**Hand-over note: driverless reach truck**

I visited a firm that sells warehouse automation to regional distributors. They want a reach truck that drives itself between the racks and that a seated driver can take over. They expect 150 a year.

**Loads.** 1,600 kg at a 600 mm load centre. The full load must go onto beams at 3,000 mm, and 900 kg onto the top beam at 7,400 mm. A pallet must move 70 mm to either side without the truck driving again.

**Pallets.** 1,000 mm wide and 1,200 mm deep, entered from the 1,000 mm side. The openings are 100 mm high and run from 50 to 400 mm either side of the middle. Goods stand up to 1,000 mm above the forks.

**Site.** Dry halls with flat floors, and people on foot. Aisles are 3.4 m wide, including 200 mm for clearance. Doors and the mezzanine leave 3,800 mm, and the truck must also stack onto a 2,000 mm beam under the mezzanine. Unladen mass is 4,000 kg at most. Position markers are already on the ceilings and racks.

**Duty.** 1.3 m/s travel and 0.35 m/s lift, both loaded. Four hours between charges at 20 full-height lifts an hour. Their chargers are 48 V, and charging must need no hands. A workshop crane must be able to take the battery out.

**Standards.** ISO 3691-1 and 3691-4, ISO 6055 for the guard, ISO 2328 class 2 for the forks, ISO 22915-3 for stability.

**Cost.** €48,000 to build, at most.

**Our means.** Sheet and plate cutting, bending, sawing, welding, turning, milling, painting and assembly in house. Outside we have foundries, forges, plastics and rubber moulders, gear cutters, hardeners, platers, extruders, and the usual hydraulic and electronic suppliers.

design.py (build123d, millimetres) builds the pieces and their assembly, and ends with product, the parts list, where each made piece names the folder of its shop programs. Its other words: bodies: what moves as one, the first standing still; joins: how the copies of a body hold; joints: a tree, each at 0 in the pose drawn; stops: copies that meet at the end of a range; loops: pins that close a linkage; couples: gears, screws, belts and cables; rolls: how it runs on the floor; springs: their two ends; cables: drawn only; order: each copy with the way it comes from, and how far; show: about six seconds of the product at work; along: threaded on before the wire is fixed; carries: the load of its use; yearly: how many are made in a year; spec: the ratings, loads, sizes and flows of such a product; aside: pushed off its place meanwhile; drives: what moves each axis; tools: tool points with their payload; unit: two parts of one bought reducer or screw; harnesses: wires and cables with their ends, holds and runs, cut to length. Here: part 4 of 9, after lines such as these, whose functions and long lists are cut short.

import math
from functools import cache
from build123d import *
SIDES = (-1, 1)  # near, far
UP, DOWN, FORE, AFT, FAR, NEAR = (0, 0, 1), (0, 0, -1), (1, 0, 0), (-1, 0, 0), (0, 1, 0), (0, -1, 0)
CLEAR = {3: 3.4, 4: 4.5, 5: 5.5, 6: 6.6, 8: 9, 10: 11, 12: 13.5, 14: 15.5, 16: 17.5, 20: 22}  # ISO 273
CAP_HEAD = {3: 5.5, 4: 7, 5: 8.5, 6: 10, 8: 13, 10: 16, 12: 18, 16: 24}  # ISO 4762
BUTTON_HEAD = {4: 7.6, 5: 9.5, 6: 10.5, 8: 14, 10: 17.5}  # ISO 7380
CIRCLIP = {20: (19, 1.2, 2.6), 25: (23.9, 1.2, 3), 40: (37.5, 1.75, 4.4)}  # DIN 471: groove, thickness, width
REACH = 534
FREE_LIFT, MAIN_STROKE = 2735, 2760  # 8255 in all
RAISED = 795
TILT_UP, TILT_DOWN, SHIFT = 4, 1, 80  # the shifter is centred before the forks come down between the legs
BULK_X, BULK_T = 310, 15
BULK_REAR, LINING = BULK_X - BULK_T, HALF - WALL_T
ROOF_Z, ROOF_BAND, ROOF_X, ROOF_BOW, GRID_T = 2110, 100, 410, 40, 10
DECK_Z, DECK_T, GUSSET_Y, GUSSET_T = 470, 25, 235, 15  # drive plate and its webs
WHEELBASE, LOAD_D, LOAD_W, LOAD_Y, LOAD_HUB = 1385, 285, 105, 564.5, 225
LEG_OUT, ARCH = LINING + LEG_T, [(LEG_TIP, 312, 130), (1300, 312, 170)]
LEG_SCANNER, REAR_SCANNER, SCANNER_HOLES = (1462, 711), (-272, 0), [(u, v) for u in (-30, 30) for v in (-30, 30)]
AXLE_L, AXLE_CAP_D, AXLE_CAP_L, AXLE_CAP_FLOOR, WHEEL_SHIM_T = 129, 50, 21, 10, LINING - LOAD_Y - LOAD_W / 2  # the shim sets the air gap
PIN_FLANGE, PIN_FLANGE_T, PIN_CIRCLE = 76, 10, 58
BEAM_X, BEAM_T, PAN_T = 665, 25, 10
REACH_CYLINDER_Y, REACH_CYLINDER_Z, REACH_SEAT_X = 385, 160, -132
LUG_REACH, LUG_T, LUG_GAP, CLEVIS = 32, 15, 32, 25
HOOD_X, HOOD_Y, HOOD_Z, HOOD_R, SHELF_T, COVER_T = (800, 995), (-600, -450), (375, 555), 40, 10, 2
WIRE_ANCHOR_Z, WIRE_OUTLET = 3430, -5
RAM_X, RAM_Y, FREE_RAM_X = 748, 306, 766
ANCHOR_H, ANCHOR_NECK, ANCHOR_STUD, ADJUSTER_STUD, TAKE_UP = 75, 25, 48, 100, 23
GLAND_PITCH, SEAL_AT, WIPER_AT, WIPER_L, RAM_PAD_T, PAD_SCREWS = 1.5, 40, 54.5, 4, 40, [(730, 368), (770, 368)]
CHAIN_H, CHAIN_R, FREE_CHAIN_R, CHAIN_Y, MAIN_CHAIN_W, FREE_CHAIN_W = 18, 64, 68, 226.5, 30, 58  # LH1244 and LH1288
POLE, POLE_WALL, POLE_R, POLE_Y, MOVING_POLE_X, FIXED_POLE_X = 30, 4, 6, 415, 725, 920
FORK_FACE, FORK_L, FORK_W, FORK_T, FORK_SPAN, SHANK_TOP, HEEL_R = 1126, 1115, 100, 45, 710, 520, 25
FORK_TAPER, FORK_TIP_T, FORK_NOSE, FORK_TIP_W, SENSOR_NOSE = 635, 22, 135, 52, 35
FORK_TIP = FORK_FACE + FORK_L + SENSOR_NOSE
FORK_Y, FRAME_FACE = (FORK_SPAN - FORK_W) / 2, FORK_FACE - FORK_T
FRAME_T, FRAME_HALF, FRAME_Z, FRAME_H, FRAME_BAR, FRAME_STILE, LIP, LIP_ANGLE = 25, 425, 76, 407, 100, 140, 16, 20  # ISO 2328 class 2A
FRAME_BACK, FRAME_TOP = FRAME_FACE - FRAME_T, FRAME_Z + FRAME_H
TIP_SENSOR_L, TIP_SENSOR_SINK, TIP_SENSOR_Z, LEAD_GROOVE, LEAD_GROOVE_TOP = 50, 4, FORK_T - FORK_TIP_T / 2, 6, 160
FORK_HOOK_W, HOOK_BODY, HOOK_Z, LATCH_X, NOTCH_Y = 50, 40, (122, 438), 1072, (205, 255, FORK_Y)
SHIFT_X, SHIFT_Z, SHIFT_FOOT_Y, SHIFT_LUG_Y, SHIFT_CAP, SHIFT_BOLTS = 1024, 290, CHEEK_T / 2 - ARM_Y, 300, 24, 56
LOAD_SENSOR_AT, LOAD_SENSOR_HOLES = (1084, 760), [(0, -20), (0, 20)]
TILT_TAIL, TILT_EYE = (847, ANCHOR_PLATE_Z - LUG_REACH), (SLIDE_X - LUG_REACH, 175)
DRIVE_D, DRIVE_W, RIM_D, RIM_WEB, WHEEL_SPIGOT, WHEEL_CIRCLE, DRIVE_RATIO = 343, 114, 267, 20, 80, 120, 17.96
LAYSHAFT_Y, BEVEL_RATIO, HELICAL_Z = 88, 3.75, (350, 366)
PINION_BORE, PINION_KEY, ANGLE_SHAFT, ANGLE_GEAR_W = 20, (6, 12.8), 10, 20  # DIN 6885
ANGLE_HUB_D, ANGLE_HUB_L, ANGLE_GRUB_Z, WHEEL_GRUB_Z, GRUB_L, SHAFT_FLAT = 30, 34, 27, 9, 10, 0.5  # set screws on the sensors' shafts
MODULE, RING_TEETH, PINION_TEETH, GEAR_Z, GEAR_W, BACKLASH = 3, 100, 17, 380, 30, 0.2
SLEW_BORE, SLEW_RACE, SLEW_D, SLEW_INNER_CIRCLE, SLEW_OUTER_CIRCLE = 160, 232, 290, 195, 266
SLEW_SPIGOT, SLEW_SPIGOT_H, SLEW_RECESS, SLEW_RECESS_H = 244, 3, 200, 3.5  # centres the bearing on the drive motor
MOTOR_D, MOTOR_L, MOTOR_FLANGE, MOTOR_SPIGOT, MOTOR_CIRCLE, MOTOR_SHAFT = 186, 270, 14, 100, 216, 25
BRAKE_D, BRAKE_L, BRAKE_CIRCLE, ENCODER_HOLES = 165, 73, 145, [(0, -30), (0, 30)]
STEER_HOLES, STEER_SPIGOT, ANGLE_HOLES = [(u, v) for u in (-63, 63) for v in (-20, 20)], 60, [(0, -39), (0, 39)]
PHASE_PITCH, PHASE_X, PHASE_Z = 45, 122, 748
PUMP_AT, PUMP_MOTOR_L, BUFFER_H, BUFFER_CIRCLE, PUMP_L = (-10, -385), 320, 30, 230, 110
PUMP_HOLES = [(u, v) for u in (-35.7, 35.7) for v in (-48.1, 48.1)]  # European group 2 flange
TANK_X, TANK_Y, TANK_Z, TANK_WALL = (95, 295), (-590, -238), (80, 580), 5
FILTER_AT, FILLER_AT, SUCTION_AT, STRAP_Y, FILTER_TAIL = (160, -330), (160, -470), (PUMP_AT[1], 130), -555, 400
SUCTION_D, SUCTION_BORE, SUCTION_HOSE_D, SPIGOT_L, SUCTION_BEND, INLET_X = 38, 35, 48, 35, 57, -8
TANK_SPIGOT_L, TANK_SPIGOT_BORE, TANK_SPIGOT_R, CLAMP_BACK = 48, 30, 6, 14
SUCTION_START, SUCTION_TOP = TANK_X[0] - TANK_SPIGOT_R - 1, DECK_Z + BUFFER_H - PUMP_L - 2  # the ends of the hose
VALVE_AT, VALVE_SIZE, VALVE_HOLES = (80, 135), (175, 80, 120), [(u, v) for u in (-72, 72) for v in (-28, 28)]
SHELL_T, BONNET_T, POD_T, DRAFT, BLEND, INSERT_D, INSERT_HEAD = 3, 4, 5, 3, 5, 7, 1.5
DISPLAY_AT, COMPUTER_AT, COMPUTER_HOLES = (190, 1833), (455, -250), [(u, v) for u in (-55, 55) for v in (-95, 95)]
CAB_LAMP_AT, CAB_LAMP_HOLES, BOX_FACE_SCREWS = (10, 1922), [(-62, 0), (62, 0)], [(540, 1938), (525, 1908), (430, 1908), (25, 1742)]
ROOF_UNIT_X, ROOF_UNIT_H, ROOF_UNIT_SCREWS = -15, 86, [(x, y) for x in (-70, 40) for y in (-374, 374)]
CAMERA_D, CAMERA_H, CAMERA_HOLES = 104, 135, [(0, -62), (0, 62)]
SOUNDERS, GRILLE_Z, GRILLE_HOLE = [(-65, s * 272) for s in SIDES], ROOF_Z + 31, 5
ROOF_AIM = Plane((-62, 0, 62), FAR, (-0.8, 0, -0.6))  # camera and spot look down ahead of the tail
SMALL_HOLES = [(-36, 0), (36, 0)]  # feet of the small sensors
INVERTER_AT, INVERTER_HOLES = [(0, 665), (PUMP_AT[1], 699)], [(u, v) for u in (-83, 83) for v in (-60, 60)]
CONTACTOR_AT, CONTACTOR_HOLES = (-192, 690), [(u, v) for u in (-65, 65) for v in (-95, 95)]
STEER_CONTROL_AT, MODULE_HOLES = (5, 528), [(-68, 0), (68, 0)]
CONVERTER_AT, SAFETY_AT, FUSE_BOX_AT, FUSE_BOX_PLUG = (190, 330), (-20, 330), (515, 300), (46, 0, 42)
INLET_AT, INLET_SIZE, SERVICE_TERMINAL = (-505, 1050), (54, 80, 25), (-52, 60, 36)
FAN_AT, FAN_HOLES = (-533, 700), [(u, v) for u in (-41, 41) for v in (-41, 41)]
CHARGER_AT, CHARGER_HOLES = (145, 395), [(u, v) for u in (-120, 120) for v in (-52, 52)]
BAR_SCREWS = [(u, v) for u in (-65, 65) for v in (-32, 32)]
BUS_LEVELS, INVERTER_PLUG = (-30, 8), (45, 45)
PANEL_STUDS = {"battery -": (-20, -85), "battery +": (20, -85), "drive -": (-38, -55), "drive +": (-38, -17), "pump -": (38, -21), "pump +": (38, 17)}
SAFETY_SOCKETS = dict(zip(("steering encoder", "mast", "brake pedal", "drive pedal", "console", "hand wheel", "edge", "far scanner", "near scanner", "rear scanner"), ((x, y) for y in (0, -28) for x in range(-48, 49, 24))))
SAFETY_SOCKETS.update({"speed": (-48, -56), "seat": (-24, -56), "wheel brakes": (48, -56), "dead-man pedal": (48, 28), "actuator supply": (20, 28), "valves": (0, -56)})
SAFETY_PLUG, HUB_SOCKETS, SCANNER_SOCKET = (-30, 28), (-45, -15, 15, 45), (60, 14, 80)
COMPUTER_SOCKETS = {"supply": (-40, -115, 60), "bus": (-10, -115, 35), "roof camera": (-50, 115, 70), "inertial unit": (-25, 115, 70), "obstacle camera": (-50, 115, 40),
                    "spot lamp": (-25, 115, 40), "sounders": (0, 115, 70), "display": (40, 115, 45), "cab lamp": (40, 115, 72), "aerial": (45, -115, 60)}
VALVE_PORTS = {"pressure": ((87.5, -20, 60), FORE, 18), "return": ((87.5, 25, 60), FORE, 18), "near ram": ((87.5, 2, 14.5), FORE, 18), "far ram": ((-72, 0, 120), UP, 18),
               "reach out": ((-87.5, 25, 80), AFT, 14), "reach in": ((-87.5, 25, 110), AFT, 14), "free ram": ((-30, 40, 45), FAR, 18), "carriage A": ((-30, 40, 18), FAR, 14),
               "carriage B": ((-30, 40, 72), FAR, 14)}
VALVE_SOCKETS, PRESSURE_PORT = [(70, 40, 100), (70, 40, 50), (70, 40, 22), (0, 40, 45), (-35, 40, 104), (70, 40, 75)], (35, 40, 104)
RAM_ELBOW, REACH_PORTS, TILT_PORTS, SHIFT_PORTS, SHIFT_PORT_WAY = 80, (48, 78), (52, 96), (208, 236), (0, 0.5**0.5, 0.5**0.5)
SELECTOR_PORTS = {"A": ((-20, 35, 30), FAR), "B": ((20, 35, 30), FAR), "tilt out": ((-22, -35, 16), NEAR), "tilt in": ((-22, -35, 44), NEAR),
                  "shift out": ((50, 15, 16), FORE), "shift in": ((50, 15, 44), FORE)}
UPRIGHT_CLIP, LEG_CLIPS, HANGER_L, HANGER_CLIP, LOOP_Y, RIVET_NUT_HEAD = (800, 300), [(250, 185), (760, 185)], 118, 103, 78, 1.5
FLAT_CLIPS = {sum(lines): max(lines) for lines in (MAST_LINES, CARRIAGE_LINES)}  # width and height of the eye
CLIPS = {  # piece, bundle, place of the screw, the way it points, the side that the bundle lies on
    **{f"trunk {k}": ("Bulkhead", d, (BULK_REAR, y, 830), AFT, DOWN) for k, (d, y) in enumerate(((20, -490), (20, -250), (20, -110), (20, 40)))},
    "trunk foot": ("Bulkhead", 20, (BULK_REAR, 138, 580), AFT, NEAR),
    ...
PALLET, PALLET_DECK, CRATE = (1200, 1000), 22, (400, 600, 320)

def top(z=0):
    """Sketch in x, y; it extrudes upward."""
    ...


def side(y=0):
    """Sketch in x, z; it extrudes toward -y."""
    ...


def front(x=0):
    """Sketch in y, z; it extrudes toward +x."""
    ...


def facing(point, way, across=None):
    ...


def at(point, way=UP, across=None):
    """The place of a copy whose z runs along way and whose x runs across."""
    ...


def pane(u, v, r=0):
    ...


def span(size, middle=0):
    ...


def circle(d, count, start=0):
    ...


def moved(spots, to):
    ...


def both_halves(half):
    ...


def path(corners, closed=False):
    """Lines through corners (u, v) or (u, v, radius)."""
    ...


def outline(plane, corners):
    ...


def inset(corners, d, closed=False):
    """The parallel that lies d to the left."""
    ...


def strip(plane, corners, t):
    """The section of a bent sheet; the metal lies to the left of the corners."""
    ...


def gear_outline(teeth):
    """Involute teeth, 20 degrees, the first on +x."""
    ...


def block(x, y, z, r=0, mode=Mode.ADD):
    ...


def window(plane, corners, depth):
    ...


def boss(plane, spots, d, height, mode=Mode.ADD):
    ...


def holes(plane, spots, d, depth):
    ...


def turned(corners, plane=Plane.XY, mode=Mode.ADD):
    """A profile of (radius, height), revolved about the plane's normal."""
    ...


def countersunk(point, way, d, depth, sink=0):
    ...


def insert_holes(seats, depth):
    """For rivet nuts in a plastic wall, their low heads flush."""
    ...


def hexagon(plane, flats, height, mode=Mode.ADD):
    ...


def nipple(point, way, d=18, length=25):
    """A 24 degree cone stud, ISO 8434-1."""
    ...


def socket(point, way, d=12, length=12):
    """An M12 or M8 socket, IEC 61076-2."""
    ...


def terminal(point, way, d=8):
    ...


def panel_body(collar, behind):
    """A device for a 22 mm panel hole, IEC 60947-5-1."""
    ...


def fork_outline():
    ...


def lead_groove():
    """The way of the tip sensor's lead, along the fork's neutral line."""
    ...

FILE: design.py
def make_fork():
    root, lean, seat = FRAME_FACE - LIP, 16 * math.tan(math.radians(LIP_ANGLE)), FRAME_Z - 1.5
    with BuildPart() as fork:  # ISO 2328 class 2A
        extrude(outline(side(FORK_W / 2), fork_outline()), FORK_W)
        extrude(outline(side(FORK_HOOK_W / 2), [(FRAME_FACE, FRAME_TOP), (FRAME_FACE, SHANK_TOP), (root - 26, SHANK_TOP, 12), (root - 26, FRAME_TOP - 16), (root - lean, FRAME_TOP - 16), (root, FRAME_TOP)]), FORK_HOOK_W)
        extrude(outline(side(FORK_HOOK_W / 2), [(FORK_FACE - 5, seat), (root - 1, seat), (root - 1 - lean, seat + 16), (root - 23, seat + 16), (root - 23, FORK_T, 12), (FORK_FACE - 5, FORK_T)]), FORK_HOOK_W)
        holes(top(FRAME_TOP), [(LATCH_X, 0)], 12.5, SHANK_TOP - FRAME_TOP)
        for s in SIDES:
            window(top(), [(FORK_TIP - FORK_NOSE, s * FORK_W / 2), (FORK_TIP, s * FORK_W / 2), (FORK_TIP, s * FORK_TIP_W / 2)], FORK_T)
            extrude(strip(side(s * (FORK_W - LEAD_GROOVE) / 2 + LEAD_GROOVE / 2), inset(lead_groove(), -LEAD_GROOVE / 2), LEAD_GROOVE), LEAD_GROOVE, mode=Mode.SUBTRACT)
        block((FORK_TIP - FORK_NOSE - 70, FORK_TIP - FORK_NOSE + 20), span(FORK_W), span(LEAD_GROOVE, TIP_SENSOR_Z), mode=Mode.SUBTRACT)
        holes(front(FORK_TIP), [(0, TIP_SENSOR_Z)], 12, -FORK_NOSE)  # the sensor lies sunk in the steel nose
    return fork.part


# Drive unit


def make_ring_gear():
    with BuildPart() as gear:
        extrude(gear_outline(RING_TEETH), GEAR_W, UP)
        holes(top(), [(0, 0)], SLEW_BORE, GEAR_W)
        holes(top(), circle(SLEW_INNER_CIRCLE, 8, 22.5), CLEAR[10], GEAR_W)
    return gear.part


def make_steering_pinion():
    with BuildPart() as gear:
        extrude(gear_outline(PINION_TEETH), GEAR_W, UP)
        holes(top(), [(0, 0)], PINION_BORE, GEAR_W)
        block((0, PINION_KEY[1]), span(PINION_KEY[0]), (0, GEAR_W), mode=Mode.SUBTRACT)
    return gear.part


def make_encoder_pinion():
    with BuildPart() as gear:
        extrude(gear_outline(PINION_TEETH), ANGLE_GEAR_W, UP)
        boss(top(), [(0, 0)], ANGLE_HUB_D, ANGLE_HUB_L)
        holes(top(), [(0, 0)], ANGLE_SHAFT, ANGLE_HUB_L)
        holes(front(), [(0, ANGLE_GRUB_Z)], 5, ANGLE_HUB_D / 2)
    return gear.part


def rim_pocket(z, stock=0):
    web = RIM_WEB / 2 + stock
    return [(104 - stock, web), (112 - stock, web + 8), (117 - stock, z)]


def make_drive_rim():
    with BuildPart() as rim:
        turned(both_halves([(WHEEL_SPIGOT / 2, RIM_WEB / 2), *rim_pocket(DRIVE_W / 2), (RIM_D / 2 - 2, DRIVE_W / 2), (RIM_D / 2, DRIVE_W / 2 - 2)]))
        holes(top(-RIM_WEB / 2), circle(WHEEL_CIRCLE, 5), CLEAR[14], RIM_WEB)
    return rim.part


def tyre(d, bore, w):
    with BuildPart() as band:
        turned(both_halves([(bore / 2 - 0.045, w / 2), (bore / 2 + 6, w / 2), (d / 2, w / 2 - 5, 6)]))
    return band.part


def make_drive_tyre():
    return tyre(DRIVE_D, RIM_D, DRIVE_W)


def make_load_tyre():
    return tyre(LOAD_D, LOAD_HUB, LOAD_W)


def layshaft(room=0):
    """Bevel pinion, shaft and helical wheel."""
    low, (foot, head) = DRIVE_D / 2 + 55, HELICAL_Z
    return [(0, low - room), (19.5 + room, low - room), (19.5 + room, foot - room), (72.5 + room, foot - room), (72.5 + room, head + room), (0, head + room)]


def output_shaft(room=0):
    """The wheel shaft with its crown wheel."""
    return [(30 + room, 21), (30 + room, 98 - room), (75 + room, 98 - room), (75 + room, 114 + room), (0, 114 + room)]


def make_gearbox_case():
    axle = [(0, DRIVE_D / 2)]
    with BuildPart() as case:
        turned([(0, 346), (118, 346), (125, 357), (125, GEAR_Z), (SLEW_BORE / 2 - 0.03, GEAR_Z), (SLEW_BORE / 2 - 0.03, GEAR_Z + 38), (0, GEAR_Z + 38)])
        extrude(outline(side(150), [(-88, 83, 87), (88, 83, 87), (88, 200), (44, 350), (-44, 350), (-88, 200)]), 87)  # bevel stage
        boss(top(346), [(0, LAYSHAFT_Y)], 156, 25)  # helical stage
        boss(side(160), axle, 140, 10)
        boss(side(164), moved(circle(120, 6), axle[0]), 13, 4)
        boss(side(63), axle, 130, 31)
        turned([(0, 21), *output_shaft(0.1)], facing((0, RIM_WEB / 2, DRIVE_D / 2), FAR), Mode.SUBTRACT)
        turned(layshaft(0.7), Plane((0, LAYSHAFT_Y, 0)), Mode.SUBTRACT)
        holes(top(HELICAL_Z[0] - 1), [(0, 0)], 44.1, 70)
        holes(top(GEAR_Z), circle(SLEW_INNER_CIRCLE, 8, 22.5), 10, -12)
    return case.part


def make_gearbox_layshaft():
    with BuildPart() as shaft:
        turned(layshaft())
    return shaft.part


def make_gearbox_flange():
    with BuildPart() as flange:
        turned([(0, -15), (WHEEL_SPIGOT / 2 - 1, -15), (WHEEL_SPIGOT / 2 - 0.03, -14), (WHEEL_SPIGOT / 2 - 0.03, 0), (75, 0), (75, 21), *output_shaft()])
        holes(top(), circle(WHEEL_CIRCLE, 5), 14, 21)
    return flange.part


def keyed_bore(low, high):
    holes(top(low), [(0, 0)], MOTOR_SHAFT, high - low)
    block((0, MOTOR_SHAFT / 2 + 3.3), span(8), (low, high), mode=Mode.SUBTRACT)  # DIN 6885


def make_gearbox_input():
    with BuildPart() as sleeve:
        turned([(0, HELICAL_Z[0]), (15, HELICAL_Z[0]), (15, GEAR_Z - 12), (22, GEAR_Z - 12), (22, GEAR_Z + 44), (0, GEAR_Z + 44)])
        keyed_bore(GEAR_Z, GEAR_Z + 44)
    return sleeve.part


def make_slewing_inner_ring():
    with BuildPart() as ring:
        turned([(SLEW_BORE / 2, 0), (SLEW_RACE / 2 - 0.05, 0), (SLEW_RACE / 2 - 0.05, 30), (SLEW_BORE / 2, 30)])
        holes(top(), circle(SLEW_INNER_CIRCLE, 8, 22.5), CLEAR[10], 30)
        holes(top(20), circle(SLEW_INNER_CIRCLE, 8, 22.5), 18, 10)
    return ring.part


def make_slewing_outer_ring():
    with BuildPart() as ring:
        turned(pane((SLEW_RACE / 2, SLEW_D / 2), (5, 35)))
        turned(pane((SLEW_RACE / 2, SLEW_SPIGOT / 2 - 0.03), (35, 35 + SLEW_SPIGOT_H)))
        holes(top(5), circle(SLEW_OUTER_CIRCLE, 8, 22.5), 10, 30)
    return ring.part


def stator(length):
    """The black stack between the end shields, with four tie rods."""
    turned(pane((56, MOTOR_D / 2 - 5), (50, length - 70)))
    boss(top(50), circle(MOTOR_D - 2, 4, 20), 9, length - 120)


def top_shield(length, terminals):
    turned([(0, length - 70), (MOTOR_D / 2 + 4, length - 70), (MOTOR_D / 2 + 4, length - 58), (MOTOR_D / 2, length - 56), (MOTOR_D / 2, length, 6), (0, length)])
    with PolarLocations(MOTOR_D / 2, 20, 9), Locations((0, 0, length - 32)):
        Box(24, 14, 40, mode=Mode.SUBTRACT)  # air slots
    block((60, PHASE_X + 14), span(2 * PHASE_PITCH + 28), (terminals - 32, terminals - 8), 5)
    for k in (-1, 0, 1):
        terminal((PHASE_X, k * PHASE_PITCH, terminals - 8), UP)


def make_drive_motor_stator():
    with BuildPart() as case:
        stator(MOTOR_L)
        turned([(MOTOR_SHAFT / 2 + 0.05, -10), (MOTOR_SPIGOT / 2 - 1, -10), (MOTOR_SPIGOT / 2 - 0.03, -9), (MOTOR_SPIGOT / 2 - 0.03, 0), (118, 0), (118, MOTOR_FLANGE),
                (MOTOR_D / 2 + 4, MOTOR_FLANGE), (MOTOR_D / 2 + 4, 50), (MOTOR_SHAFT / 2 + 0.05, 50)])
        holes(top(), circle(MOTOR_CIRCLE, 4, 45), CLEAR[8], MOTOR_FLANGE)
    return case.part


def make_drive_motor_shield():
    with BuildPart() as shield:
        top_shield(MOTOR_L, PHASE_Z - DECK_Z)
        holes(top(MOTOR_L), [(0, 0)], MOTOR_SHAFT + 0.1, -70)
        holes(top(MOTOR_L), circle(BRAKE_CIRCLE, 3, 60), 8, -20)
    return shield.part


def make_drive_motor_rotor():
    foot, r = GEAR_Z + 2 - DECK_Z, MOTOR_SHAFT / 2
    with BuildPart() as rotor:
        turned([(0, foot), (r - 1, foot), (r, foot + 1), (r, 50.1), (55.5, 50.1), (55.5, MOTOR_L - 70.1), (r, MOTOR_L - 70.1), (r, MOTOR_L + BRAKE_L - 1), (0, MOTOR_L + BRAKE_L - 1)])
        for z in ((foot + 4, foot + 40), (MOTOR_L + 10, MOTOR_L + 36)):
            block((0, r + 3), span(8), z)
    return rotor.part


def make_brake_body():
    with BuildPart() as body:
        turned([(26, 0), (BRAKE_D / 2, 0), (BRAKE_D / 2, 9), (BRAKE_D / 2 - 2, 9), (BRAKE_D / 2 - 2, 20), (BRAKE_D / 2, 20), (BRAKE_D / 2, BRAKE_L, 2), (22, BRAKE_L), (22, 20), (59, 20), (59, 9), (26, 9)])
        holes(top(), circle(BRAKE_CIRCLE, 3, 60), CLEAR[8], BRAKE_L)
        holes(top(BRAKE_L), ENCODER_HOLES, 4, -10)
    return body.part


def make_brake_disc():
    with BuildPart() as disc:
        turned([(0, 9.1), (57, 9.1), (57, 19.9), (20, 19.9), (20, 38), (0, 38)])
        keyed_bore(9, 38)
    return disc.part


def make_drive_encoder():
    with BuildPart() as case:  # reads a magnet in the shaft's end
        turned([(0, 0), (37, 0), (37, 4), (24, 4), (24, 24, 3), (0, 24)])
        holes(top(), ENCODER_HOLES, CLEAR[4], 4)
        socket((22, 0, 14), FORE)
    return case.part


def make_steering_motor():
    snout = GEAR_Z + GEAR_W + 3 - DECK_Z
    with BuildPart() as case:  # its output bearing lies in the snout, right over the pinion
        block(span(150), span(66), (0, 10), 10)
        turned([(14.05, snout), (28, snout), (28, -10), (STEER_SPIGOT / 2 - 0.03, -10), (STEER_SPIGOT / 2 - 0.03, 0), (45, 0), (45, 80), (51, 84), (51, 125), (49, 125),
                (49, 215), (51, 215), (51, 262, 8), (0, 262), (0, 30), (14.05, 30)])
        with Locations((0, 0, 104), (0, 0, 236)), PolarLocations(51, 6):
            Box(10, 30, 10, mode=Mode.SUBTRACT)
        holes(top(), STEER_HOLES, CLEAR[6], 10)
        holes(top(), [(0, 0)], 28.1, 10)
        block((45, 66), span(22), span(22, 150))  # Deutsch DT socket
    return case.part


def make_steering_shaft():
    seat, groove, r = GEAR_Z - DECK_Z, CIRCLIP[PINION_BORE][0] / 2, PINION_BORE / 2 - 0.015
    with BuildPart() as shaft:
        turned([(0, seat - 5), (r - 1, seat - 5), (r, seat - 4), (r, seat - 1.3), (groove, seat - 1.3), (groove, seat), (r, seat), (r, seat + GEAR_W), (14, seat + GEAR_W),
                (14, 29.9), (0, 29.9)])
        block((0, PINION_KEY[1] - 0.3), span(PINION_KEY[0] - 0.03), (seat + 2, seat + GEAR_W - 2))
    return shaft.part


def make_steering_encoder():
    with BuildPart() as case:
        turned([(5.05, -6), (STEER_SPIGOT / 2 - 0.03, -6), (STEER_SPIGOT / 2 - 0.03, 0), (45, 0), (45, 4), (29, 4), (29, 48, 4), (0, 48), (0, 15), (5.05, 15)])
        holes(top(), ANGLE_HOLES, CLEAR[5], 4)
        socket((0, 0, 48), UP)
    return case.part


def make_steering_encoder_shaft():
    r, tip = ANGLE_SHAFT / 2 - 0.01, GEAR_Z + 5 - DECK_Z
    with BuildPart() as shaft:
        turned([(0, tip), (r, tip), (r, 15), (0, 15)])
        window(top(tip), pane((ANGLE_SHAFT / 2 - SHAFT_FLAT, ANGLE_SHAFT), span(ANGLE_SHAFT)), ANGLE_HUB_L)
    return shaft.part


# Hydraulics


def make_pump_motor():
    with BuildPart() as motor:
        stator(PUMP_MOTOR_L)
        boss(top(), [(0, 0)], MOTOR_D + 8, 50)
        boss(top(), circle(BUFFER_CIRCLE - 16, 3, 60), 52, 12)
        holes(top(), circle(BUFFER_CIRCLE, 3, 60), CLEAR[8], 12)
        holes(top(), [(0, 0)], MOTOR_SHAFT + 0.1, 50)
        holes(top(), PUMP_HOLES, 8, 16)
    return motor.part


def make_pump_motor_shield():
    with BuildPart() as shield:
        top_shield(PUMP_MOTOR_L, PUMP_MOTOR_L - 38)
    return shield.part


def make_pump_motor_rotor():
    with BuildPart() as rotor:
        turned([(0, -28), (MOTOR_SHAFT / 2, -28), (MOTOR_SHAFT / 2, 50.1), (55.5, 50.1), (55.5, PUMP_MOTOR_L - 70.1), (0, PUMP_MOTOR_L - 70.1)])
    return rotor.part


def hose_spigot(plane):
    """Beaded and 1 mm over the hose's bore, DIN 71550."""
    r = SUCTION_D / 2 + 0.5
    turned([(SUCTION_BORE / 2, 0), (r, 0), (r, SPIGOT_L - 8), (r + 0.8, SPIGOT_L - 5), (r, SPIGOT_L - 2), (r, SPIGOT_L), (SUCTION_BORE / 2, SPIGOT_L)], plane)


def make_gear_pump():
    with BuildPart() as pump:  # group 2
        block(span(90), span(114), (-18, 0), 10)
        block(span(84), span(98), (18 - PUMP_L, -18), 30)
        block(span(86), span(100), (-PUMP_L, 18 - PUMP_L), 30)
        boss(top(-PUMP_L), [(u, v) for u in (-24, 24) for v in (-32, 32)], 16, -8)
        holes(top(), PUMP_HOLES, CLEAR[8], -18)
        holes(top(), [(0, 0)], MOTOR_SHAFT + 0.1, -30)  # the motor's splined shaft
        hose_spigot(facing((INLET_X, 0, -PUMP_L), DOWN))
        block((40, 66), span(34), (-85, -40), 4)  # flanged pressure port
        nipple((55, 0, -85), DOWN)
    return pump.part


def make_pump_buffer():
    with BuildPart() as buffer:
        turned([(0, -20), (4, -20), (4, 0), (20, 0), (20, BUFFER_H), (4, BUFFER_H), (4, BUFFER_H - 10), (0, BUFFER_H - 10)])
    return buffer.part


def tank_outlet():
    return facing((TANK_X[0], *SUCTION_AT), AFT, UP)


def tank_body(wall):
    r, tip = SUCTION_D / 2 + 0.5, TANK_SPIGOT_L - wall
    bead = [] if wall else [(r, tip - 14), (r + 0.8, tip - 11), (r, tip - 8)]  # DIN 71550
    with BuildPart() as tank:
        block(*((a + wall, b - wall) for a, b in (TANK_X, TANK_Y, TANK_Z)))
        fillet(tank.edges(), 20 - wall)
        turned([(0, -wall - 1), (r + 8, -wall - 1), (r + 8, -wall), (r - wall, -wall, TANK_SPIGOT_R + wall), *bead, (r - wall, tip, TANK_SPIGOT_R - wall), (0, tip)], tank_outlet())
    return tank.part


def tank_insert_seats():
    return [Plane((x, y, TANK_Z[1])) for port_at in (FILTER_AT, FILLER_AT) for x, y in moved(SMALL_HOLES, port_at)]


def make_oil_tank():
    """The suction spigot is moulded in one with the wall: no screw or gasket lies under the oil."""
    with BuildPart() as tank:  # 32 litres, filled with 28; at full lift 10.5 are left, 100 mm over the suction bore
        add(tank_body(0))
        add(tank_body(TANK_WALL), mode=Mode.SUBTRACT)
        holes(top(TANK_Z[1]), [FILTER_AT], 56, -TANK_WALL)
        holes(top(TANK_Z[1]), [FILLER_AT], 36, -TANK_WALL)
        insert_holes(tank_insert_seats(), TANK_WALL)
        holes(tank_outlet().offset(-TANK_WALL), [(0, 0)], TANK_SPIGOT_BORE, TANK_SPIGOT_L + TANK_WALL)
    return tank.part


def make_tank_strap():
    x, low, high = TANK_X[0], *TANK_Z
    with BuildPart() as strap:
        extrude(strip(side(15), [(x - 38, low), (x, low, 4), (x, high, 20), (BULK_REAR, high, 4), (BULK_REAR, high + 40)], COVER_T), 30)
        holes(top(low), [(x - 24, 0)], CLEAR[8], COVER_T)
        holes(front(BULK_REAR), [(0, high + 26)], CLEAR[8], -COVER_T)
    return strap.part


def make_return_filter():
    with BuildPart() as case:  # its tail pipe ends under the lowest oil level
        turned([(0, -FILTER_TAIL), (16, -FILTER_TAIL), (16, -200), (27.8, -200), (27.8, 0), (44, 0), (44, 6), (29, 6), (29, 58), (24, 66), (0, 66)])
        hexagon(top(66), 22, 8)
        holes(top(), SMALL_HOLES, CLEAR[5], 6)
        nipple((0, 24, 34), FAR, 22)
    return case.part


def make_filler_cap():
    with BuildPart() as cap:
        turned([(0, -60), (17.8, -60), (17.8, 0), (44, 0), (44, 6), (20, 6), (20, 24), (28, 24), (28, 48, 6), (0, 48)])
        holes(top(), SMALL_HOLES, CLEAR[5], 6)
    return cap.part


def make_suction_hose():
    x, z = PUMP_AT[0] + INLET_X, SUCTION_AT[1]
    with BuildPart() as elbow:  # it takes up the pump's shaking
        with BuildSketch(Plane((x, 0, SUCTION_TOP))):
            Circle(SUCTION_HOSE_D / 2)
            Circle(SUCTION_D / 2, mode=Mode.SUBTRACT)
        sweep(path=side() * path([(x, SUCTION_TOP), (x, z, SUCTION_BEND), (SUCTION_START, z)]))
    return elbow.part


def make_hose_clamp():
    r = SUCTION_HOSE_D / 2
    with BuildPart() as clamp:  # drawn tight
        turned(pane((r - 0.3, r + 0.5), span(12)))
        block((-r - 9, -r), span(20), span(12), 3)
    return clamp.part


def make_valve_bank():
    w, h, deep = VALVE_SIZE
    with BuildPart() as bank:
        block(span(w), span(h), (0, deep), 3)
        boss(top(deep), [(28 * (k - 1.5), 0) for k in range(4)], 26, 40)  # proportional solenoids
        holes(top(), VALVE_HOLES, CLEAR[8], deep)
        for point, way, d in VALVE_PORTS.values():
            nipple(point, way, d)
        for point in VALVE_SOCKETS:
            socket(point, FAR)
        holes(facing(PRESSURE_PORT, NEAR), [(0, 0)], 10, 14)  # opens into the lift rams' line
    return bank.part


def make_pressure_sensor():
    with BuildPart() as sensor:  # weighs the load
        turned([(0, -10), (5, -10), (5, 0), (10, 0), (10, 45, 3), (0, 45)])
        hexagon(top(), 22, 10)
    return sensor.part


def elbow(d, stem, rear):
    """A screwed elbow; the hose leaves along +x, stem above the face."""
    with BuildPart() as fitting:
        boss(top(-rear), [(0, 0)], d, rear + stem)
        hexagon(top(), d + 5, 8)
        block(span(d + 2), span(d + 2), span(d + 2, stem), 4)
        boss(front(), [(0, stem)], d, 30)
        holes(top(-rear), [(0, 0)], 8, rear + stem + 5)
        holes(front(), [(0, stem)], 7.5, 30)
    return fitting.part


def make_bulkhead_elbow():
    return elbow(22, 25, BULK_T + 12)


def make_ram_elbow():
    return elbow(18, RAM_ELBOW, 12)


def make_ram_stud():
    with BuildPart() as fitting:
        turned(pane((4, 9), (-12, RAM_ELBOW + 10)))
        hexagon(top(), 23, 8)
        holes(top(), [(0, 0)], 8, 8)
    return fitting.part


def barrel(bore, rod, pin, eye_w, base, room, gland):
    """A welded double-acting cylinder along x; its rear pin lies on y."""
    neck = pin + 5
    turned([(0, neck), (bore / 2 + 3, neck), (bore / 2 + 5, neck + 2), (bore / 2 + 5, neck + base + room + gland - 2), (bore / 2 + 3, neck + base + room + gland),
            (rod / 2 + 0.05, neck + base + room + gland), (rod / 2 + 0.05, neck + base + room), (bore / 2, neck + base + room), (bore / 2, neck + base), (0, neck + base)], front())
    cylinder_eye(0, 1, pin, eye_w)


def cylinder_eye(x, way, pin, width):
    extrude(outline(side(width / 2), [(x + way * (pin + 7), -pin + 2), (x - way * (pin - 2), -pin + 2, pin - 3), (x - way * (pin - 2), pin - 2, pin - 3), (x + way * (pin + 7), pin - 2)]), width)
    holes(side(width / 2), [(x, 0)], pin + 0.1, width)


def cylinder_rod(bore, rod, pin, eye_w, piston, eye):
    with BuildPart() as ram:
        boss(front(piston[0]), [(0, 0)], bore - 0.1, piston[1] - piston[0])
        boss(front(piston[1]), [(0, 0)], rod, eye - pin - piston[1])
        cylinder_eye(eye, -1, pin, eye_w)
    return ram.part


def make_reach_barrel():
    with BuildPart() as tube:
        barrel(50, 30, CLEVIS, LUG_GAP - 1, 20, REACH + 46, 55)
        boss(front(REACH_PORTS[1]), [(0, 38)], 12, 625 - REACH_PORTS[1])  # feeds the rod side
        for x in (REACH_PORTS[1], 625):
            block(span(22, x), span(22), (27, 46))
        for x in REACH_PORTS:
            nipple((x, 27, 0), FAR, 14)
    return tube.part


def make_reach_rod():
    return cylinder_rod(50, 30, CLEVIS, LUG_GAP - 1, (53, 93), BEAM_X - REACH_SEAT_X - 2 * LUG_REACH)


def make_tilt_barrel():
    with BuildPart() as tube:
        barrel(63, 30, CLEVIS, LUG_GAP - 1, 12, 58, 26)
        for x in TILT_PORTS:
            nipple((x, -33, 0), NEAR, 14, 20)
    return tube.part


def make_tilt_rod():
    return cylinder_rod(63, 30, CLEVIS, LUG_GAP - 1, (49, 71), math.dist(TILT_TAIL, TILT_EYE))


def make_shift_barrel():
    gland = SHIFT_CAP + 2 * SHIFT + 30
    with BuildPart() as tube:
        block((0, SHIFT_CAP), span(62), span(80))
        turned([(25, SHIFT_CAP), (30, SHIFT_CAP), (30, gland + 34), (28, gland + 36), (12.55, gland + 36), (12.55, gland), (25, gland)], front())
        holes(front(), [(0, z) for z in span(SHIFT_BOLTS)], 12, 19)
        block((SHIFT_CAP, SHIFT_PORTS[0] + 8), (27, 38), span(12))  # feeds the piston side
        for x in SHIFT_PORTS:
            nipple((x, 19, 19), SHIFT_PORT_WAY, 14, 20)
        socket((SHIFT_CAP / 2, 31, 0), FAR)
    return tube.part


def make_shift_rod():
    piston, shoulder = SHIFT_CAP + SHIFT, SHIFT_LUG_Y - SHIFT_FOOT_Y
    with BuildPart() as rod:
        turned([(0, piston), (24.95, piston), (24.95, piston + 30), (12.5, piston + 30), (12.5, shoulder), (8, shoulder), (8, shoulder + 47), (7, shoulder + 48), (0, shoulder + 48)], front())
        for s in SIDES:  # spanner flats
            block((shoulder - 24, shoulder - 8), span(4, s * 13), span(25), mode=Mode.SUBTRACT)
    return rod.part


def make_selector_valve():
    with BuildPart() as valve:
        block(span(100), span(70), (0, 60), 3)
        boss(front(-50), [(0, 30)], 40, -45)
        holes(top(), SMALL_HOLES, CLEAR[6], 60)
        for point, way in SELECTOR_PORTS.values():
            nipple(point, way, 14, 20)
        socket((-75, 18, 30), FAR)
    return valve.part


def chain_anchor(width, stud=ANCHOR_STUD):
    with BuildPart() as anchor:
        boss(top(-stud), [(0, 0)], 20, stud + ANCHOR_NECK)
        extrude(outline(side(width / 2), [(-12, ANCHOR_NECK), (12, ANCHOR_NECK), (12, ANCHOR_H + 12, 11), (-12, ANCHOR_H + 12, 11)]), width)
        boss(side(width / 2 + 2), [(0, ANCHOR_H)], 8, width + 4)
    return anchor.part


def make_main_anchor():
    return chain_anchor(MAIN_CHAIN_W)


def make_chain_adjuster():
    return chain_anchor(MAIN_CHAIN_W, ADJUSTER_STUD)


def make_free_anchor():
    return chain_anchor(FREE_CHAIN_W)


def make_fork_latch():
    with BuildPart() as latch:
        turned([(0, FRAME_TOP - 10), (6, FRAME_TOP - 10, 1), (6, SHANK_TOP), (10, SHANK_TOP), (10, SHANK_TOP + 16, 3), (0, SHANK_TOP + 16)])
    return latch.part


# Electrics and sensors


def make_inverter():
    with BuildPart() as case:
        block(span(182), span(150), (0, 12), 6)
        block(span(148), span(150), (12, 72), 8)
        holes(top(), INVERTER_HOLES, CLEAR[6], 12)
        for k in (-1, 0, 1):
            terminal((k * PHASE_PITCH, 75, 45), FAR)
        for y in BUS_LEVELS:
            terminal((0, y, 72), UP)
        block(span(40, INVERTER_PLUG[0]), span(22, INVERTER_PLUG[1]), (72, 86), 3)  # Deutsch DT socket
    return case.part


def panel_stud(name):
    return 10 if name.startswith("battery") else 8


def make_contactor_panel():
    with BuildPart() as panel:
        block(span(150), span(210), (0, 12), 6)
        block(span(110), (-100, 30), (12, 72), 6)  # fuses and bus bars under their cover
        block(span(70), (38, 100), (12, 80), 8)
        holes(top(), CONTACTOR_HOLES, CLEAR[6], 12)
        for name, (x, y) in PANEL_STUDS.items():
            terminal((x, y, 72), UP, panel_stud(name))
        block(span(40), span(22, 70), (80, 94), 3)  # Deutsch DT socket
        block(span(28, SERVICE_TERMINAL[0]), (38, SERVICE_TERMINAL[1]), (12, 48), 2)
    return panel.part


def module_case(deep):
    block(span(150), span(90), (0, 6), 6)
    block(span(122), span(90), (6, deep), 8)
    holes(top(), MODULE_HOLES, CLEAR[6], 6)


def make_steering_controller():
    with BuildPart() as case:
        module_case(45)
        for s in SIDES:
            block(span(14, s * 66), span(26, 24), (18, 42), 2)  # Deutsch DT sockets
    return case.part


def make_converter():
    with BuildPart() as case:
        module_case(55)
        with Locations((0, 0, 55)), GridLocations(12, 70, 9, 2):
            Box(6, 26, 24, mode=Mode.SUBTRACT)
        block(span(24), span(22), (55, 67), 3)  # Deutsch DT socket
        socket((42, 0, 55), UP)
    return case.part


def make_fuse_box():
    x, y, z = FUSE_BOX_PLUG
    with BuildPart() as case:  # under the floor plate
        module_case(30)
        block((-56, 26), span(80), (30, 46), 6)  # clip-on lid over the blade fuses
        block(span(22, x), span(40, y), (30, z), 3)  # Deutsch DT socket
    return case.part


def make_service_inlet():
    wide, high, deep = INLET_SIZE
    with BuildPart() as inlet:  # behind the seat, its mouth upward
        sensor_foot()
        block(span(wide), span(high), (0, deep), 3)
        block(span(wide - 10), (high / 2, high / 2 + 8), (3, deep - 3), 2)  # dust cap
    return inlet.part


def make_safety_controller():
    with BuildPart() as case:
        module_case(50)
        block(span(122), (-73, 0), (0, 50), 8)
        for x, y in SAFETY_SOCKETS.values():
            socket((x, y, 50), UP)
        block(span(40, SAFETY_PLUG[0]), span(22, SAFETY_PLUG[1]), (50, 62), 3)  # Deutsch DT socket
    return case.part


def make_bus_hub():
    with BuildPart() as case:
        block(span(150), span(40), (0, 6), 6)
        block(span(122), span(40), (6, 30), 6)
        holes(top(), MODULE_HOLES, CLEAR[6], 6)
        for x in HUB_SOCKETS:
            socket((x, 20, 18), FAR)
        for x in HUB_SOCKETS[:2]:
            socket((x, 0, 30), UP)
    return case.part


def make_cooling_fan():
    with BuildPart() as fan:
        block(span(92), span(92), (0, 25), 5)
        turned(pane((18, 44), (0, 25)), mode=Mode.SUBTRACT)
        with PolarLocations(31, 7), Locations(Location((0, 0, 12), (40, 0, 0))):
            Box(29, 24, 1.5)
        for z in (0, 23.5):  # finger guards
            block(span(90), span(2), (z, z + 1.5))
            for r in (24, 31, 38):
                turned(pane(span(1.5, r), (z, z + 1.5)))
        holes(top(), FAN_HOLES, CLEAR[4], 25)
    return fan.part


def make_charging_block():
    with BuildPart() as case:
        block(span(265), span(170), (0, 6), 8)
        extrude(outline(top(6), pane(span(220), span(150), 16)), 50, taper=8)
        holes(top(), CHARGER_HOLES, CLEAR[6], 6)
        holes(top(56), BAR_SCREWS, 5, -14)
        for y in span(44):
            terminal((-40, y, 0), DOWN)
    return case.part


def make_charging_bar():
    with BuildPart() as bar:
        block(span(170), span(36), (0, 6), 6)
        for x, _ in BAR_SCREWS[::2]:
            countersunk((x, 0, 6), DOWN, 5, 6)
    return bar.part


def make_scanner():
    x, y, z = SCANNER_SOCKET
    with BuildPart() as case:  # it hangs head down; its back, with the blind 90 degrees, is +x
        block(span(102), span(102), (0, 100), 25)
        turned([(0, 100), (47, 100), (38, 140), (44, 142), (44, 150, 4), (0, 150)])
        extrude(outline(top(100), both_halves([(20, 20), (34, 34), (50, 24)])), 46)  # the post that carries the mirror's cap
        block((51, x + 9), span(2 * y), span(28, z))  # system plug
        holes(top(), SCANNER_HOLES, 5, 12)
        for s in SIDES:  # the system cable goes to one, and the other is capped
            socket((x, s * y, z), (0, s, 0))
    return case.part


def make_computer():
    with BuildPart() as case:
        block(span(140), span(230), (0, 100), 4)
        with Locations((0, 0, 100)), GridLocations(0, 14, 1, 15):
            Box(140, 8, 30, mode=Mode.SUBTRACT)
        holes(top(), COMPUTER_HOLES, 5, 12)
        for name, point in COMPUTER_SOCKETS.items():
            socket(point, FAR if point[1] > 0 else NEAR, 6.35 if name == "aerial" else 12)
    return case.part


def make_display():
    with BuildPart() as case:
        block(span(166), span(124), (0, 5), 8)
        block(span(136), span(106), (-30, 0), 3)
        block(span(124), span(96), (4, 5), mode=Mode.SUBTRACT)
        holes(top(), [(x, 0) for x in span(152)], CLEAR[4], 5)
        socket((30, 0, -30), DOWN)
    return case.part


def make_signal_lamp():
    with BuildPart() as lamp:
        panel_body(3, 36)
        turned([(0, 3), (24, 3), (24, 26, 20), (0, 26)])
    return lamp.part


def make_button_body():
    with BuildPart() as body:
        panel_body(10, 44)
    return body.part


def make_button_cap():
    with BuildPart() as cap:
        turned([(0, 10), (11, 10), (11, 14, 2), (0, 14)])
    return cap.part


def make_switch_key():
    with BuildPart() as key:
        extrude(outline(side(1), [(-4, 10), (4, 10), (4, 15), (11, 19, 4), (11, 36, 8), (-11, 36, 8), (-11, 19, 4), (-4, 15)]), 2)
    return key.part


def make_direction_knob():
    with BuildPart() as knob:
        turned([(0, 10), (12, 10), (12, 14, 2), (0, 14)])
        block(span(8), span(24), (14, 26), 3)
    return knob.part


def make_stop_head():
    with BuildPart() as head:
        turned([(0, 10), (9, 10), (9, 20), (20, 20), (20, 38, 9), (0, 38)])
    return head.part


def make_stop_body():
    with BuildPart() as body:
        panel_body(10, 44)
        boss(top(), [(0, 0)], 60, 1.5)
    return body.part


def make_aerial():
    with BuildPart() as aerial:
        panel_body(12, 16)
        turned([(0, 12), (7, 12), (5, 150, 4), (0, 150)])
        socket((0, 0, -16), DOWN, 6.35)  # SMA
    return aerial.part

def make_cable_gland():
    with BuildPart() as gland:
        turned([(0, -12), (11, -12), (11, 0), (13, 0), (13, 30, 6), (0, 30)])
        hexagon(top(), 27, 6)
        holes(top(-12), [(0, 0)], 8, 42)
    return gland.part


def make_roof_camera():
    with BuildPart() as camera:
        block(span(40), span(140), (0, 4), 8)
        boss(top(), [(0, 0)], CAMERA_D, ROOF_UNIT_H)
        holes(top(), CAMERA_HOLES, CLEAR[5], 4)
        socket((0, 0, 0), DOWN)
    return camera.part


def make_ring_light():
    with BuildPart() as light:
        turned([(0, ROOF_UNIT_H), (CAMERA_D / 2, ROOF_UNIT_H), (CAMERA_D / 2, CAMERA_H - 8, 4), (24, CAMERA_H - 8), (22, CAMERA_H), (15, CAMERA_H), (15, CAMERA_H - 3), (0, CAMERA_H - 3)])
    return light.part


def sensor_foot():
    block(span(88), span(40), (0, 4), 6)
    holes(top(), SMALL_HOLES, CLEAR[5], 4)


def make_inertial_unit():
    with BuildPart() as case:
        sensor_foot()
        block(span(56), span(70), (0, 40), 5)
        socket((0, 0, 0), DOWN)
    return case.part


def make_sounder():
    with BuildPart() as case:
        sensor_foot()
        block(span(56), span(44), (0, 58), 4)
        holes(side(22), [(0, GRILLE_Z - ROOF_Z)], 46, 4)
        socket((0, 0, 0), DOWN, 8)
    return case.part


def make_cab_lamp():
    with BuildPart() as lamp:
        block(span(140), span(34), (0, 5), 5)
        extrude(outline(top(5), pane(span(108), span(28), 5)), 6, taper=15)
        holes(top(), CAB_LAMP_HOLES, CLEAR[4], 5)
        socket((0, 0, 0), DOWN, 8)
    return lamp.part


def make_load_sensor():
    with BuildPart() as case:
        block(span(52), span(56), (0, 28), 4)
        boss(front(26), [(0, 14)], 18, 2)
        holes(top(), LOAD_SENSOR_HOLES, CLEAR[4], 28)
        socket((0, 0, 0), DOWN, 8)
    return case.part


def make_inclinometer():
    with BuildPart() as case:
        sensor_foot()
        block(span(56), span(40), (0, 26), 5)
        socket((0, 0, 26), UP)
    return case.part


def make_wire_encoder():
    with BuildPart() as case:
        sensor_foot()
        block(span(56), span(60), (0, 80), 4)
        boss(side(62), [(0, 50)], 50, 32)
        boss(front(-28), [(0, 50)], 8, -3)
        socket((0, 45, 27), DOWN)
    return case.part


def make_carriage_encoder():
    with BuildPart() as case:
        sensor_foot()
        block(span(56), span(80), (0, 80), 4)
        boss(top(80), [(0, WIRE_OUTLET)], 8, 4)
        socket((0, 20, 80), UP)
    return case.part


def make_height_encoder():
    with BuildPart() as case:
        block((-105, 85), span(200), (6, 55), 5)
        block(span(120), span(160), (0, 6), 5)
        holes(top(), SMALL_HOLES, CLEAR[5], 55)
        holes(top(8), SMALL_HOLES, 11, 47)
        socket((60, -100, 30), NEAR)
    return case.part


def make_head_sensor():
    with BuildPart() as case:
        sensor_foot()
        block(span(56), span(28), (0, 84), 3)
        boss(front(-28), [(0, 36), (0, 66)], 22, -2)
        socket((28, 0, 50), FORE, 8)
    return case.part


def roof_bracket():
    extrude(strip(side(16), [(-75, 36), (-50, 0, 6), (10, 0)], 4), 32)
    holes(top(), [(0, 0)], CLEAR[8], 4)
    socket(ROOF_AIM.from_local_coords((10, 0, 0)), tuple(-ROOF_AIM.z_dir))


def make_spot_lamp():
    with BuildPart() as lamp:
        roof_bracket()
        turned([(0, 0), (30, 0, 8), (42, 30), (42, 72), (36, 72), (36, 68), (0, 68)], ROOF_AIM)
    return lamp.part


def make_obstacle_camera():
    with BuildPart() as camera:
        roof_bracket()
        extrude(outline(ROOF_AIM, pane(span(90), span(60), 8)), 55)
        boss(ROOF_AIM.offset(55), [(-22, 0), (22, 0)], 24, 3)
    return camera.part


def make_pallet_camera():
    with BuildPart() as camera:
        block(span(150), span(24), (0, 6), 4)
        block(span(96), span(24), (6, 70), 4)
        holes(top(), MODULE_HOLES, CLEAR[6], 6)
        holes(side(12), [(-28, 42), (28, 42)], 22, 2)
        socket((0, -12, 61), NEAR)
        socket((48, 0, 55), FORE, 8)
        for s in SIDES:
            socket((s * 48, 0, 30), (s, 0, 0), 8)
    return camera.part


def make_tip_sensor():
    with BuildPart() as sensor:
        boss(top(), [(0, 0)], 12, -TIP_SENSOR_L)
        hexagon(top(), 8, -3, Mode.SUBTRACT)
    return sensor.part


# Standard parts


def cap_screw(d, length):
    head = CAP_HEAD[d] / 2
    with BuildPart() as screw:
        turned([(0, -length), (d / 2 - 0.4, -length), (d / 2, 0.4 - length), (d / 2, 0), (head, 0), (head, 0.9 * d), (head - 0.09 * d, d), (0, d)])
        hexagon(top(d), 0.8 * d, -0.55 * d, Mode.SUBTRACT)
    return screw.part


def button_screw(d, length):
    head = BUTTON_HEAD[d] / 2
    with BuildPart() as screw:
        turned([(0, -length), (d / 2 - 0.4, -length), (d / 2, 0.4 - length), (d / 2, 0), (head, 0), (head, 0.1 * d), (0.8 * head, 0.36 * d), (0.45 * head, 0.55 * d), (0, 0.55 * d)])
        hexagon(top(0.55 * d), 0.6 * d, -0.33 * d, Mode.SUBTRACT)
    return screw.part


def sunk_screw(d, length):
    with BuildPart() as screw:
        turned([(0, -length), (d / 2 - 0.4, -length), (d / 2, 0.4 - length), (d / 2, -0.62 * d), (1.12 * d, 0), (0, 0)])
        hexagon(top(), 0.6 * d, -0.44 * d, Mode.SUBTRACT)
    return screw.part


def tapping_screw(d, length):
    with BuildPart() as screw:
        turned([(0, -length), (0.1 * d, -length), (d / 2, 0.8 * d - length), (d / 2, 0), (0.95 * d, 0), (0.95 * d, 0.48 * d), (0.63 * d, 0.83 * d), (0, 0.83 * d)])
        for x, y in ((d, 0.2 * d), (0.2 * d, d)):
            block(span(x), span(y), (0.4 * d, d), mode=Mode.SUBTRACT)
    return screw.part


def hex_bolt(d, length):
    with BuildPart() as bolt:
        turned([(0, -length), (d / 2 - 0.6, -length), (d / 2, 0.6 - length), (d / 2, 0), (0, 0)])
        hexagon(top(), 1.5 * d, 0.625 * d)
    return bolt.part


def set_screw(d, length):
    with BuildPart() as screw:
        turned([(0, -length), (d / 2 - 0.6, -length), (d / 2, 0.6 - length), (d / 2, 0), (0, 0)])
        hexagon(top(), d / 2, -0.4 * d, Mode.SUBTRACT)
    return screw.part


def make_bumper_knob():
    with BuildPart() as knob:
        turned([(0, -16), (4, -16), (4, 0), (10, 0), (10, 20), (18, 22), (18, 38, 5), (0, 38)])
        holes(top(20), circle(42, 8), 9, 18)
    return knob.part


def make_bleed_screw():
    with BuildPart() as screw:
        turned([(0, -10.2), (0.45, -10.2), (1.75, -8.9), (1.75, -6), (2.5, -6), (2.5, 0), (0, 0)])
        hexagon(top(), 2.5, -3, Mode.SUBTRACT)
    return screw.part


def hex_nut(d, height):
    with BuildPart() as nut:
        hexagon(top(), 1.5 * d, height)
        holes(top(), [(0, 0)], d, height)
    return nut.part


def make_lock_nut():
    with BuildPart() as nut:
        add(hex_nut(16, 14.8))
        turned([(8, 14.8), (11.3, 14.8), (9.6, 19.6), (8, 19.6)])
    return nut.part


def make_rivet_nut():
    with BuildPart() as nut:
        turned([(3, -16.5), (4.1, -16.5), (4.5, -16.1), (4.5, 0), (6.5, 0), (6.5, RIVET_NUT_HEAD), (3.6, RIVET_NUT_HEAD), (3.6, -10), (3, -10)])
    return nut.part


def make_blind_insert():
    r = INSERT_D / 2
    with BuildPart() as nut:
        turned([(0, -16), (r, -16), (r, -INSERT_HEAD), (r + INSERT_HEAD, 0), (2.5, 0), (2.5, -14), (0, -14)])
    return nut.part


def make_tube_plug():
    with BuildPart() as plug:
        block(span(POLE), span(POLE), (0, 4), POLE_R)
        block(span(POLE - 2 * POLE_WALL + 0.06), span(POLE - 2 * POLE_WALL + 0.06), (-12, 0), POLE_R - POLE_WALL + 0.03)
        block(span(16), span(16), (-12, 0), 2, Mode.SUBTRACT)
    return plug.part


def grommet(hole, t):
    """The sheet lies from z = -t to 0."""
    r, (wall, lip) = hole / 2, (3, 2) if hole < 35 else (4, 4)
    with BuildPart() as sleeve:
        turned([(r - wall, -t - 2, 0.4), (r + lip, -t - 2, 0.8), (r + lip, -t), (r, -t), (r, 0), (r + lip, 0), (r + lip, 2, 0.8), (r - wall, 2, 0.4)])
    return sleeve.part


def ring(bore, outside, width):
    with BuildPart() as sleeve:
        turned(pane((bore / 2, outside / 2), (0, width)))
    return sleeve.part


def inner_ring(bore, width):
    with BuildPart() as race:
        turned([(bore / 2 + 1, 0), (28, 0), (28, width), (bore / 2 + 1, width), (bore / 2, width - 1), (bore / 2, 1)])
    return race.part


def outer_ring(d, width):
    with BuildPart() as race:  # with balls and seals
        turned([(28.05, 1), (34, 1), (34, 0), (d / 2, 0, 1), (d / 2, width, 1), (34, width), (34, width - 1), (28.05, width - 1)])
    return race.part


def circlip(d):
    groove, t, width = CIRCLIP[d]
    with BuildPart() as clip:
        boss(top(), [(0, 0.2 * width)], groove + 1.6 * width, t)
        block(span(3.6 * width), (-groove / 2 - 1.3 * width, 0), (0, t), 1)
        holes(top(), [(0, 0)], groove, t)
        block(span(1.3 * width), (-groove, 0), (0, t), mode=Mode.SUBTRACT)
    return clip.part


def rod_seal(rod):
    r = rod / 2
    with BuildPart() as seal:
        turned([(r + 0.3, 0), (r + 4.7, 0), (r + 5.4, 5.7), (r + 4.6, 7), (r + 3.5, 7), (r + 2.5, 3.9), (r + 1.5, 7), (r + 0.4, 7), (r - 0.4, 5.7)])  # its lips as moulded
    return seal.part


def wiper(rod):
    r = rod / 2
    with BuildPart() as seal:
        turned([(r + 1, 0), (r + 4, 0), (r + 4, WIPER_L), (r + 2.8, WIPER_L), (r + 0.3, WIPER_L + 3), (r - 0.3, WIPER_L + 3)])  # its lip as moulded
    return seal.part


def o_ring(bore, cord):
    with BuildPart() as seal:
        Torus((bore + cord) / 2, cord / 2)
    return seal.part


def p_clip(d):
    """Its screw stands at the origin, and the bundle runs along y."""
    (x, z), high = clip_centre(d), FLAT_CLIPS.get(d, d)
    with BuildPart() as clip:
        block((-7.5, x), span(15), (0, 2))
        for band, mode in ((5, Mode.ADD), (0, Mode.SUBTRACT)):
            with BuildSketch(side(7.5)), Locations((x, z)):
                SlotOverall(d + band, high + band) if d > high else Circle((d + band) / 2)
            extrude(amount=15, mode=mode)
        holes(top(), [(0, 0)], 6.4, 2)
    return clip.part


def clip_centre(d):
    return d / 2 + 9, FLAT_CLIPS.get(d, d) / 2 + 3


# The load


def make_pallet():
    with BuildPart() as pallet:
        for k in range(7):
            block((k * 175, k * 175 + 150), span(PALLET[1]), (0, PALLET_DECK))
        for y in (0, *span(PALLET[1] - 100)):
            block((0, PALLET[0]), span(100, y), (-100, 0))
    return pallet.part


def make_crate():
    deep, wide, high = CRATE
    with BuildPart() as crate:
        block(span(deep - 26), span(wide - 26), (0, high), 12)
        for z in (0, high - 85, high - 25):
            block(span(deep - 4), span(wide - 4), (z, z + 25), 16)
        with Locations((0, 0, high / 2)):
            with GridLocations(deep - 110, 0, 2, 1):
                Box(8, wide - 8, high)
            with GridLocations(0, wide / 2 - 55, 1, 3):
                Box(deep - 8, 8, high)
        block(span(deep - 32), span(wide - 32), (3, high - 3), 9, Mode.SUBTRACT)
    return crate.part


# Places


def flange_screws(pins, back=0):
    return [pin * at((x, y, -back - PIN_FLANGE_T), DOWN) for pin in pins for x, y in circle(PIN_CIRCLE, 4, 45)]


def clips(d):
    return [name for name, clip in CLIPS.items() if clip[1] == d]


def clip_body(name):
    carriers = {"reach carriage": ("Reach upright", "Near outer rail", "Fixed pole", "Pole arm"), "inner stage": ("Moving pole", "Foot arm", "Loop hanger"), "fork carriage": ("Carriage bridge",)}
    return "fork carriage" if name == "yoke moving" else next((body for body, pieces in carriers.items() if CLIPS[name][0] in pieces), "frame")


def clip_stage(name):
    return {"inner stage": INNER, "fork carriage": LIFTED}.get(clip_body(name), Location())


def clip_place(name):
    return clip_stage(name) * at(*CLIPS[name][2:])


MIDDLE, INNER, LIFTED = Pos(0, 0, RAISED), Pos(0, 0, 2 * RAISED), Pos(0, 0, 2 * RAISED + FREE_LIFT)
YOKE = INNER * Pos(FREE_RAM_X, 0, FREE_LIFT / 2)

LOAD_WHEELS = [at((WHEELBASE, s * LOAD_Y, LOAD_D / 2), FAR) for s in SIDES]
WHEEL_BRAKES = [at((WHEELBASE, s * LOAD_Y, LOAD_D / 2), (0, s, 0), UP) for s in SIDES]
LOAD_AXLES = [at((WHEELBASE, s * LEG_OUT, LOAD_D / 2), (0, -s, 0)) for s in SIDES]
AXLE_CAPS = [place * at((0, 0, -LOAD_W / 2 - AXLE_CAP_L), DOWN) for place in WHEEL_BRAKES]
